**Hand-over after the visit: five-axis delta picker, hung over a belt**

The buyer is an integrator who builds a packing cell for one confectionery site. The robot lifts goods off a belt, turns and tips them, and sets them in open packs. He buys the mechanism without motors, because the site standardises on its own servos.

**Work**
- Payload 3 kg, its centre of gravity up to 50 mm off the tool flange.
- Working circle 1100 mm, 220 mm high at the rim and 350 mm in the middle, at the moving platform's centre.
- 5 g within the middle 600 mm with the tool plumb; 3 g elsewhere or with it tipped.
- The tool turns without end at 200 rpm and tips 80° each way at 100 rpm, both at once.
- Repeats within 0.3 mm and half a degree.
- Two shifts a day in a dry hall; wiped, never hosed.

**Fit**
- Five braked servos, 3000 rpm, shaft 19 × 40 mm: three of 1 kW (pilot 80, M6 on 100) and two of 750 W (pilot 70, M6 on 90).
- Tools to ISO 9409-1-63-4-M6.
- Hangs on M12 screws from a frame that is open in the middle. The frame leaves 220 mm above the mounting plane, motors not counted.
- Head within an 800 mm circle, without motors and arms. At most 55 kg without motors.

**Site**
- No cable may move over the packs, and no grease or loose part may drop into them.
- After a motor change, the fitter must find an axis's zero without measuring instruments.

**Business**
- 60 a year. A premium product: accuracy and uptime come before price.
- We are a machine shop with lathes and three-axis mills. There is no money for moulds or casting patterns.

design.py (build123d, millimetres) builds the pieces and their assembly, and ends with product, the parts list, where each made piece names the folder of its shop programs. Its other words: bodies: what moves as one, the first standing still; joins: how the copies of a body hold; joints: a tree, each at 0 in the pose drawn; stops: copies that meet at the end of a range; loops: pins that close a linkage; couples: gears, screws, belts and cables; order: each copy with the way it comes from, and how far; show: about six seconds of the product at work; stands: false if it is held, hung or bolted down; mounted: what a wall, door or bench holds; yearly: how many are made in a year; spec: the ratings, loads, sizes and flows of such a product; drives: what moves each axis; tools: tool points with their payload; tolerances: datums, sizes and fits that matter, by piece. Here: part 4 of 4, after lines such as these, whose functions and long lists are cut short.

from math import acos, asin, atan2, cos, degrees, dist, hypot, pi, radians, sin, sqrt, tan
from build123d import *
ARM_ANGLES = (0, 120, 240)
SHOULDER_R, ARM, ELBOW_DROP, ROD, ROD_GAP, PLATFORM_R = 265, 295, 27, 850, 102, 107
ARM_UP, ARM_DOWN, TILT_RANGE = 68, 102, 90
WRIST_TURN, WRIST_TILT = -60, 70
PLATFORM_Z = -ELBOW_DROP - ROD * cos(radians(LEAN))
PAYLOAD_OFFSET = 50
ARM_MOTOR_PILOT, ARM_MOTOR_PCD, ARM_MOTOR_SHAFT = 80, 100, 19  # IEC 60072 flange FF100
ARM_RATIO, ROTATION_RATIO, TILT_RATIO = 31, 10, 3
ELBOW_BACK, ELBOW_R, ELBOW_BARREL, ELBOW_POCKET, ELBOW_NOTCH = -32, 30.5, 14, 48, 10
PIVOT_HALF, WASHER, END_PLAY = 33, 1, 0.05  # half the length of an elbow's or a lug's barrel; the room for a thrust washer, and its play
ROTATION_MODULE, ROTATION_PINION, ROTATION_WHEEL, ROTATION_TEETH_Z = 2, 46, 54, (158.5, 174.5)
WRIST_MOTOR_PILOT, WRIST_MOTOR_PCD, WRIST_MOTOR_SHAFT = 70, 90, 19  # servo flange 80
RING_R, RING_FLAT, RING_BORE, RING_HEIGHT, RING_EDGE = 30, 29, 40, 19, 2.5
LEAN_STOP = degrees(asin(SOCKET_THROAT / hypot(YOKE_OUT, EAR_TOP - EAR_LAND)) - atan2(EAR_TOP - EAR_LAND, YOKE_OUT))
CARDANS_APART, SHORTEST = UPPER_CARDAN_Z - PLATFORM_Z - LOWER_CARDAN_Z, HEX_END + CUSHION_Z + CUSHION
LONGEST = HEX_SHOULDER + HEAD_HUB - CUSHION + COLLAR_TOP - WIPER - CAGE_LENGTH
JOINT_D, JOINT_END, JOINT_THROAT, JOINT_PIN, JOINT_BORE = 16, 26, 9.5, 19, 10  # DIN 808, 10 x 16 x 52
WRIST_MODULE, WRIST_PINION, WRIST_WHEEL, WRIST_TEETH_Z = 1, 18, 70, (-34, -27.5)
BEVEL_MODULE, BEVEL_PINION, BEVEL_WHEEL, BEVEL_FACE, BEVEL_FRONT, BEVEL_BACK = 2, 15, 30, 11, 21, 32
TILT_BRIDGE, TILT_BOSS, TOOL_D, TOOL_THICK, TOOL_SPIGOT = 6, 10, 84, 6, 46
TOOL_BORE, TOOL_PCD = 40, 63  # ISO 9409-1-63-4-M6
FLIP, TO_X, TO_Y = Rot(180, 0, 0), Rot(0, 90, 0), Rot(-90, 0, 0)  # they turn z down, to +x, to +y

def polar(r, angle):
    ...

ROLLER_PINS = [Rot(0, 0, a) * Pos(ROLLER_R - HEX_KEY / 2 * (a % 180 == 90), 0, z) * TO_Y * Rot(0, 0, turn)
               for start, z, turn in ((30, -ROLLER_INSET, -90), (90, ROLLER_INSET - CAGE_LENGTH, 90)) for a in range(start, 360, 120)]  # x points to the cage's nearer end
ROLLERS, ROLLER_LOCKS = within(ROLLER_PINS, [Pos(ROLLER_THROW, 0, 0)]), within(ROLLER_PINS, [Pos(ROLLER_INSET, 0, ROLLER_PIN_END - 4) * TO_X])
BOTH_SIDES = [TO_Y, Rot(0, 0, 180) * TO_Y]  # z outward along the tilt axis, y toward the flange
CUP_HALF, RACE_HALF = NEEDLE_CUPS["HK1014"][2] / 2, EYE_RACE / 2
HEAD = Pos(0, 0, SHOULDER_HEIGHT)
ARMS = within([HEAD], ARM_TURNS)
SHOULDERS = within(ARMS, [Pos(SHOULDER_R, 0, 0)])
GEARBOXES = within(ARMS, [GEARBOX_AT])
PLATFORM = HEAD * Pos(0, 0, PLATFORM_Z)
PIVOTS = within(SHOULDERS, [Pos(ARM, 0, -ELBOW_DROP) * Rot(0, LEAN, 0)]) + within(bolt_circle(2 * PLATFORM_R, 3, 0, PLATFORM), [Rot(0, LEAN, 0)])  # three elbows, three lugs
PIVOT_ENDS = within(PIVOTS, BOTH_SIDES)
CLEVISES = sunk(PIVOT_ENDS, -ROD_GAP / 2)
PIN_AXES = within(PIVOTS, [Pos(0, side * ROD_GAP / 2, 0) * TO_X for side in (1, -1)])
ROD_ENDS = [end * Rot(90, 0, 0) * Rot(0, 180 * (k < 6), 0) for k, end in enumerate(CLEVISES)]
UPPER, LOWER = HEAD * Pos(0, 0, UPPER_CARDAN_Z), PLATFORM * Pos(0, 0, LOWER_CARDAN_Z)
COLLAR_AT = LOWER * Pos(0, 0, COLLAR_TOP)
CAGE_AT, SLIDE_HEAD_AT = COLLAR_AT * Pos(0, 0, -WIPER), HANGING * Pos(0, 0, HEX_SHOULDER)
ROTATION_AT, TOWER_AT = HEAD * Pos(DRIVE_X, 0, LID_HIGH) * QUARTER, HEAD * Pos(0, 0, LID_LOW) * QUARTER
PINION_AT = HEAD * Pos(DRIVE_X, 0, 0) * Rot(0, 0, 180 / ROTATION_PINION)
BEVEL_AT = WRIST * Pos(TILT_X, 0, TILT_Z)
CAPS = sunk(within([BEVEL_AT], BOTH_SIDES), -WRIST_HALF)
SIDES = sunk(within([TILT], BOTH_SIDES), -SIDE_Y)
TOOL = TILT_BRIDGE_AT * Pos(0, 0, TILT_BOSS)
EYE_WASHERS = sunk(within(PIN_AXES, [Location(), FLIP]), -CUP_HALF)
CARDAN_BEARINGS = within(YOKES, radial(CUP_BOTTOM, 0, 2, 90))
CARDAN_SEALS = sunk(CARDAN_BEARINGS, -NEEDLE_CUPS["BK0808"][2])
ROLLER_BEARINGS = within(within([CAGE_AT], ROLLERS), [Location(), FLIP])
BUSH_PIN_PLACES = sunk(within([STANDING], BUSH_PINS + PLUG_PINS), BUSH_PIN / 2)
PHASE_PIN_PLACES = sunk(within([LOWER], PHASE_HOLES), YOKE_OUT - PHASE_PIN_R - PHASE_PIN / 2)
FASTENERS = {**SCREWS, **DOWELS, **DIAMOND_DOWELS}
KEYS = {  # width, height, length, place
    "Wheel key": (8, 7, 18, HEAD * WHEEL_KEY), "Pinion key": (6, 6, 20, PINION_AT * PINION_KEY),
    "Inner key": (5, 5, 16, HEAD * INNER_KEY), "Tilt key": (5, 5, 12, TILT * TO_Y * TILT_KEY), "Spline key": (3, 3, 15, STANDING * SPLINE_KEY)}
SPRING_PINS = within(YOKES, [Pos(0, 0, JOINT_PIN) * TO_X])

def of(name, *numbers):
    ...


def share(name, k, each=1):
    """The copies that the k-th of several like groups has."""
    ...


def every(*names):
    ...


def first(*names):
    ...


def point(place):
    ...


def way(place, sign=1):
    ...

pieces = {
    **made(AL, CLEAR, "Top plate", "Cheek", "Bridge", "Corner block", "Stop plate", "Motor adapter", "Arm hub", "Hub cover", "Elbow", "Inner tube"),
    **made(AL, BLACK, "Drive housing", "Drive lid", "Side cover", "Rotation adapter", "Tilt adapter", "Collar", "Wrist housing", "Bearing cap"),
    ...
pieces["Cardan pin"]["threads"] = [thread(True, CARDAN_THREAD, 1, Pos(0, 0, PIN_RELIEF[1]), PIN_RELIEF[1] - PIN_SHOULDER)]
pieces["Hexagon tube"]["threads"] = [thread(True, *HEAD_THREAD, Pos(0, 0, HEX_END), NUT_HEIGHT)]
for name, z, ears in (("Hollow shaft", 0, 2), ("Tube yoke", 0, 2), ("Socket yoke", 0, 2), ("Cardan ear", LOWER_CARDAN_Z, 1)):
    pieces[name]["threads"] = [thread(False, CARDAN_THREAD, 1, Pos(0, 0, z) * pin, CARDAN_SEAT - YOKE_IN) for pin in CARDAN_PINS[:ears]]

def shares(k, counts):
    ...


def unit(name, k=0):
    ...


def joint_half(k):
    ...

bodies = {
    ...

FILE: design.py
    "upper cross": ["Universal joint cross-1"],
    "inner bar": first("Inner bar") + joint_half(1),
    "inner tube": first("Inner tube", "Inner bush", "Inner plug", "Spline nut", "Spline key") + share("Bush pin", 0, 4) + joint_half(2),
    "lower cross": ["Universal joint cross-2"],
    "rotation pinion": first("Rotation pinion", "Rotation gearbox output", "Pinion key", "Pinion screw"),
    "input 4": first("Rotation gearbox input"),
    "input 5": first("Tilt gearbox input")}


def joined(how, these, those):
    """Each of those holds an even share of these."""
    return [[copy, those[k * len(those) // len(these)], how] for k, copy in enumerate(these)]


def run(name, count):
    return share(name, 0, count)


# The needle cups and the diamond dowels are pressed in. The round dowels are m6 in H7 and the bearings' rings m5 and M7: light fits that only locate. Shoulders, screws or blind holes keep them in, and the head's round dowels get retaining compound. All are listed as pressed
joins = [
    *joined("glue", first("Rating plate"), first("Cheek")), *joined("glue", run("Buffer", 6), run("Arm hub", 3)),
    *joined("glue", run("Arm tube", 3), run("Arm hub", 3)), *joined("glue", run("Arm tube", 3), run("Elbow", 3)), *joined("glue", run("Rod end", 12), run("Rod tube", 6) * 2),
    *joined("glue", first("Collar", "Socket yoke"), first("Telescope tube")), *joined("glue", first("Inner plug", "Inner bush"), first("Inner tube")),
    *joined("glue", run("Cardan seal", 8), run("Cardan ring", 2)), ["Telescope wiper-1", "Guide cap-1", "press"],
    ["Spline nut-1", "Inner bush-1", "glue"], *joined("press", run("Phase pin", 2), first("Socket yoke", "Collar")),
    *joined("press", first("Bevel pinion", "Bevel wheel"), first("Wrist wheel", "Tilt shaft")), *joined("clamp", run("Side plate", 2), first("Tilt shaft")),
    ["Telescope buffer-1", "Slide head-1", "press"], ["Telescope buffer-2", "Socket yoke-1", "glue"], *joined("press", every("Stop plate dowel", "Stop plate diamond dowel"), first("Top plate")),
    *joined("press", every("Hub dowel"), run("Arm gearbox output", 3)),
    *joined("press", every("Cheek dowel", "Cheek diamond dowel"), run("Cheek", 3) * 2), *joined("press", every("Bridge dowel", "Bridge diamond dowel"), run("Cheek", 3) * 2),
    *joined("press", every("Lid dowel", "Lid diamond dowel"), first("Drive housing", "Drive lid")),
    *joined("press", every("Ear dowel"), first("Rotor")), *joined("press", every("Wrist dowel"), first("Wrist housing")), *joined("press", every("Stop pin"), run("Side plate", 2)),
    *joined("press", run("Pivot bearing", 12), run("Elbow", 3) + first("Platform") * 3), *joined("press", run("Eye washer", 24), run("Rod end", 12)),
    *joined("press", run("Eye bearing outer", 12), run("Rod end", 12)), *joined("press", run("Eye bearing inner", 12), run("Joint pin", 12)),
    *joined("press", run("Cardan bearing", 8), run("Cardan ring", 2)), ["Tube yoke-1", "Hexagon tube-1", "press"],
    *joined("press", run("Shaft bearing outer", 2), first("Hollow shaft", "Rotor")),
    *joined("press", run("Shaft bearing inner", 2) + first("Pinion bearing inner"), first("Inner shaft", "Wrist pinion", "Wrist pinion")),
    *joined("press", run("Tilt bearing outer", 2), run("Bearing cap", 2)), *joined("press", run("Tilt bearing inner", 2), first("Tilt shaft")), *joined("press", run("Shaft seal", 2), run("Bearing cap", 2)),
    *joined("press", first("Bridge bearing outer", "Drive bearing outer", "Pinion bearing outer", "Wheel bearing outer"), first("Bridge", "Drive housing", "Rotor", "Wrist housing")),
    *joined("press", first("Bridge bearing inner", "Drive bearing inner", "Deck bearing inner", "Wheel bearing inner"), first("Hollow shaft", "Hollow shaft", "Wrist wheel", "Wrist wheel")),
    *joined("press", run("Spring pin", 4), first("Inner shaft", "Inner bar", "Inner plug", "Wrist pinion")), *joined("press", run("Bush pin", 4), first("Inner tube"))]


def hinge(name, on, moves, place, **more):
    return {"name": name, "type": "hinge", "on": on, "moves": moves, "at": point(place), "axis": way(place), **more}


def pins(a, b, place, half):
    """The two bearings that close a loop, that far to each side."""
    return [{"between": [a, b], "at": point(place * Pos(0, 0, z)), "axis": way(place)} for z in (-half, half)]


def slide(name, on, moves):
    return {"name": name, "type": "slide", "on": on, "moves": moves, "at": point(COLLAR_AT), "axis": [0, 0, -1]}


# An arm reaches both of its buffers while the other two stand 15 degrees low; with them higher, the lower cardan's stop ends its way down first. All three together end on the telescope's buffers
joints = [
    *[hinge(f"axis {k + 1}", "head", f"arm {k + 1}", SHOULDERS[k] * TO_Y, range=[-ARM_UP, ARM_DOWN], after={f"axis {n + 1}": 15 for n in range(3) if n != k},
            holds_by=unit("Arm gearbox", k)[:2]) for k in range(3)],
    *[hinge(f"elbow {k + 1}", f"arm {k + 1}", f"pivot {k + 1}", PIVOTS[k] * TO_Y) for k in range(3)],
    *[hinge(f"swing {k + 1}", f"pivot {k // 2 + 1}", f"rod {k + 1}", PIN_AXES[k]) for k in range(6)],
    hinge("lower swing", "rod 1", "pivot 4", PIN_AXES[6]),
    hinge("lug 1", "pivot 4", "platform", PIVOTS[3] * TO_Y),
    *[hinge(f"lug {k + 1}", "platform", f"pivot {k + 4}", PIVOTS[k + 3] * TO_Y) for k in (1, 2)],
    hinge("axis 4", "platform", "wrist", PLATFORM),
    hinge("axis 5", "wrist", "flange", BEVEL_AT * BOTH_SIDES[1], range=[-TILT_RANGE - WRIST_TILT, TILT_RANGE - WRIST_TILT], holds_by=unit("Tilt gearbox")[:2]),
    hinge("wrist wheel", "wrist", "wrist wheel", BEVEL_AT), hinge("wrist pinion", "wrist", "wrist pinion", PLATFORM),
    hinge("hollow shaft", "head", "hollow shaft", UPPER), hinge("upper cardan a", "hollow shaft", "upper ring", UPPER * TO_Y), hinge("upper cardan b", "upper ring", "upper tube", UPPER * TO_X),
    slide("telescope", "upper tube", "lower tube"), hinge("lower cardan", "lower tube", "lower ring", LOWER * TO_X),
    hinge("inner shaft", "head", "inner shaft", UPPER), hinge("upper joint a", "inner shaft", "upper cross", UPPER * TO_Y), hinge("upper joint b", "upper cross", "inner bar", UPPER * TO_X),
    slide("inner telescope", "inner bar", "inner tube"), hinge("lower joint", "inner tube", "lower cross", LOWER * TO_X),
    *[hinge(f"roller {k + 1}", "lower tube", f"roller {k + 1}", CAGE_AT * ROLLERS[k]) for k in range(6)],
    hinge("rotation pinion", "head", "rotation pinion", PINION_AT),
    *[hinge(f"input {k + 1}", "head", f"input {k + 1}", place) for k, place in enumerate([s * TO_Y for s in SHOULDERS] + [ROTATION_AT, TOWER_AT])]]
loops = [*[pin for k in range(1, 6) for pin in pins(f"rod {k + 1}", f"pivot {k // 2 + 4}", PIN_AXES[k + 6], RACE_HALF - 2)],
         *pins("lower ring", "wrist", LOWER * TO_Y, RING_FLAT - 4), *pins("lower cross", "wrist pinion", LOWER * TO_Y, JOINT_D / 2 - 1.5)]
couples = [
    *[{"follows": f"input {k + 1}", "drive": f"axis {k + 1}", "ratio": ARM_RATIO, "between": share("Arm gearbox input", k) + share("Arm gearbox output", k), "unit": True} for k in range(3)],
    {"follows": "rotation pinion", "drive": "hollow shaft", "ratio": -ROTATION_WHEEL / ROTATION_PINION, "between": first("Rotation pinion", "Rotation wheel")},
    {"follows": "input 4", "drive": "rotation pinion", "ratio": ROTATION_RATIO, "between": first("Rotation gearbox input", "Rotation gearbox output"), "unit": True},
    {"follows": "wrist wheel", "drive": "axis 5", "ratio": BEVEL_WHEEL / BEVEL_PINION, "between": first("Bevel pinion", "Bevel wheel")},
    {"follows": "wrist pinion", "drive": "wrist wheel", "ratio": -WRIST_WHEEL / WRIST_PINION, "between": first("Wrist pinion", "Wrist wheel")},
    {"follows": "input 5", "drive": "inner shaft", "ratio": TILT_RATIO, "between": first("Tilt gearbox input", "Tilt gearbox output"), "unit": True},
    *[{"follows": f"roller {k + 1}", "drive": "telescope", "friction": True, "between": share("Roller", k) + first("Hexagon tube")} for k in range(6)]]
stops = [*[{"joint": f"axis {k + 1}", "at": at, "between": share("Buffer", 2 * k + n) + share("Stop plate", k)} for k in range(3) for n, at in enumerate((-ARM_UP, ARM_DOWN))],
         *[{"joint": "axis 5", "at": side * TILT_RANGE - WRIST_TILT, "between": first("Stop pin", "Bearing cap")} for side in (-1, 1)],
         {"joint": "lower cardan", "at": round(LEAN_STOP, 2), "between": first("Socket yoke", "Cardan ear")},  # straight toward an ear; the lean ends likewise every other way
         {"joint": "telescope", "at": round(SHORTEST - CARDANS_APART, 2), "between": ["Slide head nut-1", "Telescope buffer-2"]},
         {"joint": "telescope", "at": round(LONGEST - CARDANS_APART, 2), "between": first("Telescope buffer", "Roller cage")}]


# ---- Order of assembly
def step(copies, place=None, travel=0):
    """The copies come in along the place's z, from that far out; a negative travel is from the other side."""
    return {"put": copies, "from": way(place, 1 if travel > 0 else -1), "travel": abs(travel)} if place else {"put": copies}


def fit(name, k=0, groups=1):
    """A group's share of those screws or dowels, each along its own axis; those that point alike go in one step."""
    *_, length, places = FASTENERS[name]
    each, alike = len(places) // groups, {}
    for n in range(k * each, k * each + each):
        alike.setdefault(tuple(round(v, 3) for v in way(places[n])), []).append(n)
    return [step(of(name, *[n + 1 for n in ns]), places[ns[0]], length + 2) for ns in alike.values()]


def bearing(name, k, place, travel):
    return step(shares(k, {f"{name} outer": 1, f"{name} inner": 1}), place, travel)


def group(name, steps, place, travel):
    return [{"group": name, "steps": steps}, step([f"@{name}"], place, travel)]


def cheek_steps(k):
    cheek = [step(share("Cheek", k)), *fit("Cheek diamond dowel", k, 3), *fit("Bridge diamond dowel", k, 3)]
    return [*group(f"cheek {k + 1}", cheek, GEARBOXES[k], 30), *fit("Cheek screw", k, 3)]


def pivot_steps(k):
    ends = (2 * k, 2 * k + 1)
    return [*[step(share("Pivot bearing", n), PIVOT_ENDS[n], 18) for n in ends], step(share("Cross shaft", k), PIVOT_ENDS[2 * k], 72), *[step(share("Thrust washer", n), PIVOT_ENDS[n], 4) for n in ends],
            step(share("Tapped clevis", k), PIVOT_ENDS[2 * k + 1], 42), step(share("Clevis", k), PIVOT_ENDS[2 * k], 42), *fit("Clevis screw", k, 6)]


def arm_steps(k):
    along, across = ARMS[k] * TO_X, ARMS[k] * TO_Y
    arm = [step(share("Arm hub", k)), step(share("Arm tube", k), along, 45), step(share("Elbow", k), along, 45),
           step(share("Buffer", 2 * k), HEAD, 10), step(share("Buffer", 2 * k + 1), HEAD, -10), *pivot_steps(k)]
    return [step(unit("Arm gearbox", k), across, -40), *fit("Gearbox screw", k, 3), step(share("Motor adapter", k), across, -35), *fit("Adapter screw", k, 3), *fit("Hub dowel", k, 3),
            *group(f"upper arm {k + 1}", arm, across, 100), *fit("Hub screw", k, 3), step(share("Standoff", k), across, 80), step(share("Hub cover", k), across, 10), *fit("Hub cover screw", k, 3)]


def rod_steps(k):
    ends = (k, k + 6)
    rod = [step(share("Rod tube", k)), *[step(share("Rod end", n), ROD_ENDS[n], -35) for n in ends]]
    for n in ends:
        rod += [*[step(share(f"Eye bearing {ring}", n), PIN_AXES[n], 15) for ring in ("outer", "inner")], *[step(share("Eye washer", m), EYE_WASHERS[m], 4) for m in (2 * n, 2 * n + 1)]]
    steps = group(f"forearm {k + 1}", rod, CLEVISES[k], 30)
    for n in ends:
        steps += [step(share("Joint pin", n), PIN_AXES[n], 23), step(share("Joint sleeve", n), PIN_AXES[n], -10), *fit("Joint screw", n, 12)]
    return steps


def ring_steps(k, travel):
    ends = range(4 * k, 4 * k + 4)
    ring = [step(share("Cardan ring", k)), *[step(share("Cardan bearing", n), CARDAN_BEARINGS[n], 10) for n in ends], *[step(share("Cardan seal", n), CARDAN_SEALS[n], 3) for n in ends]]
    return group(f"cardan ring {k + 1}", ring, HEAD, travel)


def pin_steps(k):
    return [step(share("Cardan pin", n), CARDAN_BEARINGS[n], 22) for n in (2 * k, 2 * k + 1)]


def spring_pin_step(k):
    return step(share("Spring pin", k), SPRING_PINS[k], 18)


def universal_joint(k):
    return shares(k, {"Universal joint yoke": 2, "Universal joint cross": 1})


def side_steps(k):
    cap = [step(share("Bearing cap", k)), bearing("Tilt bearing", k, CAPS[k], -10), step(share("Shaft seal", k), CAPS[k], 10)]
    return [step(share("Tilt shim", k), CAPS[k], 30), *group(f"bearing cap {k + 1}", cap, CAPS[k], 30), *fit("Bearing cap screw", k, 2),
            *group(f"side plate {k + 1}", [step(share("Side plate", k)), *fit("Stop pin", k, 2)], SIDES[k], 15), *fit("Side clamp screw", k, 2),
            step(share("Pivot cap", k), SIDES[k], 8), *fit("Pivot cap screw", k, 2)]


tilt_shaft = [step(first("Tilt shaft")), step(first("Tilt key"), KEYS["Tilt key"][3], 8), step(first("Bevel wheel"), CAPS[0], 50)]
# No press force goes through a bearing's balls. A bar through the housing's side bores backs the wheel bearing's inner ring, then presses the bevel pinion on and backs the wheel.
# In the rotor, a tube backs the lower bearing's inner ring while the pinion is pressed up to its shoulder, and the upper bearing goes on under a sleeve that bears on both rings
wrist = [step(first("Wrist housing")), bearing("Wheel bearing", 0, HEAD, 15), step(first("Wrist wheel"), HEAD, 32), {"put": first("Bevel pinion"), "path": [[0, 0, -14], [60 * v for v in way(CAPS[0])]]},
         *fit("Wrist dowel"), step(first("Wrist lid"), HEAD, 20), step(first("Deck shim"), HEAD, 10), bearing("Deck bearing", 0, HEAD, 10),
         *group("tilt shaft", tilt_shaft, CAPS[0], 90), *side_steps(0), *side_steps(1), *fit("Wrist plug"),
         step(first("Tilt bridge"), TOOL, 10), *fit("Tilt bridge screw"), step(first("Tool flange"), TOOL, 10), *fit("Tool flange screw")]
rotor = [step(first("Rotor")), bearing("Pinion bearing", 0, HEAD, -10), step(first("Wrist pinion"), HEAD, -40), bearing("Shaft bearing", 1, HEAD, 25), step(first("Pinion shim"), HEAD, 20),
         *fit("Ear dowel"), step(run("Cardan ear", 2), HEAD, 20), *fit("Ear screw")]
platform = [step(first("Platform")), bearing("Platform bearing", 0, HEAD, -15), step(first("Retainer"), HEAD, -10), *fit("Retainer screw"), *pivot_steps(3), *pivot_steps(4), *pivot_steps(5),
            *group("rotor", rotor, HEAD, -70), step(first("Clamp ring"), HEAD, 50), *fit("Clamp ring screw"), *group("wrist", wrist, HEAD, -45), *fit("Wrist screw"),
            step(universal_joint(1), HEAD, 45), spring_pin_step(3), *ring_steps(1, 45), *pin_steps(3)]
cage = [step(first("Roller cage")),
        *[s for k in range(6) for s in group(f"roller {k + 1}", [step(share("Roller", k)), *[step(share("Roller bearing", n), ROLLER_BEARINGS[n], 12) for n in (2 * k, 2 * k + 1)]], HEAD, 18 if k < 3 else -18)],
        *[step(share("Roller pin", k), CAGE_AT * place, 45) for k, place in enumerate(ROLLER_PINS)], *fit("Roller lock")]
upper_tube = [step(first("Hexagon tube")), step(first("Nut ring"), HEAD, 22), *group("slide head", [step(first("Slide head")), step(first("Telescope buffer"), HEAD, 7)], HEAD, -35), step(first("Slide head nut"), HEAD, -14)]
# Both telescopes are nested on the bench, where each mouth is in view, and are then hung on the cardans
outer_telescope = [step(first("Socket yoke")), step(["Telescope buffer-2"], HEAD, 45), step(first("Telescope tube"), HEAD, 40), step(first("Collar"), HEAD, 45),
                   step(run("Phase pin", 2), PHASE_PIN_PLACES[0], 10), *group("upper tube", upper_tube, HEAD, 400),
                   *group("guide", cage, HEAD, 180), *fit("Collar screw"), *fit("Cage screw"), *group("guide cap", [step(first("Guide cap")), step(first("Telescope wiper"), HEAD, -5)], HEAD, 140), *fit("Guide cap screw"), step(first("Tube yoke"), HEAD, 30), *fit("Yoke screw")]
inner_telescope = [step(first("Inner tube")), step(first("Inner plug"), HEAD, -25), step(first("Inner bush"), HEAD, 45),
                   *[step(share("Bush pin", k), place, 6) for k, place in enumerate(BUSH_PIN_PLACES)],
                   *group("ball spline", [step(first("Inner bar", "Spline nut")), step(first("Spline key"), KEYS["Spline key"][3], 6)], HEAD, 400)]
telescope = [step(first("Hollow shaft")), bearing("Shaft bearing", 0, HEAD, -60), step(run("Keeper washer", 3), HEAD, -55), *fit("Keeper screw"), step(first("Inner shaft"), HEAD, 190),
             step(universal_joint(0), HEAD, -45), spring_pin_step(0), *ring_steps(0, -45), *pin_steps(0), *group("outer telescope", outer_telescope, HEAD, -45), *pin_steps(1),
             *group("inner telescope", inner_telescope, HEAD, -725), spring_pin_step(1), *group("platform", platform, HEAD, -45), spring_pin_step(2), *pin_steps(2)]
lid = [step(first("Drive lid")), *fit("Lid diamond dowel"), step(first("Grease nipple"), HEAD, 8), step(unit("Rotation gearbox"), HEAD, 55), *fit("Rotation gearbox screw"), step(first("Rotation adapter"), HEAD, 45), *fit("Flare screw"),
       step(first("Pinion key"), KEYS["Pinion key"][3], 8), step(first("Rotation pinion"), HEAD, -32), *fit("Pinion screw"),
       step(unit("Tilt gearbox"), HEAD, 40), *fit("Tilt gearbox screw"), step(first("Tilt adapter"), HEAD, 105), *fit("Tower screw"), step(first("Inner key"), KEYS["Inner key"][3], 8)]
order = [
    step(first("Top plate")), step(first("Drive housing"), HEAD, 10), *fit("Drive screw"), *cheek_steps(0),
    {"group": "bridge", "steps": [step(first("Bridge")), bearing("Bridge bearing", 0, HEAD, -50)]}, {"put": ["@bridge"], "path": [way(GEARBOXES[0], -5), way(HEAD, -60)]}, *fit("Bridge screw", 0, 3),
    *[s for k in (1, 2) for s in (*cheek_steps(k), *fit("Bridge screw", k, 3))], *fit("Cheek dowel"), *fit("Bridge dowel"),
    *[s for k in range(3) for s in (step(share("Corner block", k), HEAD, -45), *fit("Block screw", k, 3))], *fit("Corner screw"),
    *fit("Stop plate diamond dowel"), step(run("Stop plate", 3), HEAD, -20), *fit("Stop plate dowel"), *fit("Stop screw"), step(first("Rating plate"), GEARBOXES[0], 10), *arm_steps(0), *arm_steps(1), *arm_steps(2),
    *group("telescope", telescope, HEAD, -220), step(first("Drive shim"), HEAD, 55), bearing("Drive bearing", 0, HEAD, 55),
    {"put": first("Wheel key"), "path": [[5, 0, 0], [0, 0, 40]]}, step(first("Rotation wheel"), HEAD, 40), step(first("Lock nut"), HEAD, 15),
    *fit("Lid dowel"), *group("lid", lid, HEAD, 40), *fit("Long lid screw"), *fit("Short lid screw"), step(first("Side cover"), HEAD * TO_X, 12), *fit("Side cover screw"), *fit("Drive plug"),
    *[s for k in range(6) for s in rod_steps(k)]]


# ---- At work: it picks from a belt, carries the goods over, turns and tips them, and sets them in a pack
PICK, PACK, BELT_Z, CARRY_Z = (-380, -140), (400, 120), -730, -655


def shoulder_angle(arm, x, y, z):
    """The swing of that arm with the platform's centre there."""
    along, across = polar(hypot(x, y), degrees(atan2(y, x)) - arm)
    along += PLATFORM_R - SHOULDER_R
    reach, lever = hypot(along, z), hypot(ARM, ELBOW_DROP)
    return degrees(atan2(-z, along) - acos((reach ** 2 + lever ** 2 + across ** 2 - ROD ** 2) / (2 * reach * lever)) - atan2(ELBOW_DROP, ARM))


def go(place, z, turn, tilt, seconds):
    shoulders = {f"axis {k + 1}": round(shoulder_angle(arm, *place, z), 1) for k, arm in enumerate(ARM_ANGLES)}
    return {"move": {**shoulders, "axis 4": turn, "axis 5": tilt - WRIST_TILT}, "seconds": seconds}


show = [go((0, 0), CARRY_Z, 0, 30, 0.5), go(PICK, CARRY_Z, -120, 0, 0.8), go(PICK, BELT_Z, -120, 0, 0.4), go(PICK, CARRY_Z, -120, 0, 0.4), go((0, 0), CARRY_Z, -30, -30, 0.7),
        go(PACK, CARRY_Z, 60, 85, 0.9), go(PACK, BELT_Z, 60, 85, 0.4), go(PACK, CARRY_Z, 60, 85, 0.4), go((0, 0), CARRY_Z, 30, 80, 0.8), go((0, 0), PLATFORM_Z, 0, WRIST_TILT, 0.6)]

# An elbow's two thrust faces set the side play of its rods
tolerances = {"Elbow": {"general": "ISO 2768-mK", "features": [{"at": [0, side * PIVOT_HALF, 1.5 - ELBOW_DROP - ELBOW_BARREL], "place": 0.03} for side in (1, -1)]}}

TOOL_POINT, PAYLOAD_POINT = (point(TOOL * Pos(0, 0, TOOL_THICK + off)) for off in (0, PAYLOAD_OFFSET))

product = {
    "name": "Five-axis delta picker, 1100 mm, 3 kg", "yearly": 60,
    "pieces": pieces, "bodies": bodies, "joins": joins, "joints": joints, "loops": loops, "couples": couples, "stops": stops, "order": order, "tolerances": tolerances,
    # Sold without motors, so it has no supply, cable or board. The buyer's servos, each with a 24 V brake and an absolute encoder, go on the five adapters:
    # 1 kW on axes 1 to 3 and 750 W on axes 4 and 5, at 3000 rpm. All stand still on the head, and their cables run straight to the buyer's cabinet.
    # A shoulder's servo peaks at 296 N m, within its gearbox's rating. The drives of axes 4 and 5 are each limited to 25 N m at the flange.
    "drives": [],
    "tools": [{"on": "Tool flange-1", "at": TOOL_POINT, "payload_kg": 3}],
    "show": show, "stands": False, "mounted": ["Top plate-1"],
    "spec": {"grams": 48000,
             "mates": [["Tool flange-1", f"PCD {TOOL_PCD}"], ["Motor adapter-1", f"PCD {ARM_MOTOR_PCD}"], ["Rotation adapter-1", f"PCD {WRIST_MOTOR_PCD}"], ["Tilt adapter-1", f"PCD {WRIST_MOTOR_PCD}"]],
             "loads": [{"on": "Tool flange-1", "newtons": 180, "way": [0, 0, -1], "at": PAYLOAD_POINT},  # the payload, lifted at 5 g
                       {"on": "Tool flange-1", "newtons": 150, "way": [1, 0, 0], "at": PAYLOAD_POINT},  # and swung at 5 g
                       {"joint": "axis 4", "newton_metres": 20}, {"joint": "axis 5", "newton_metres": 21}]}}
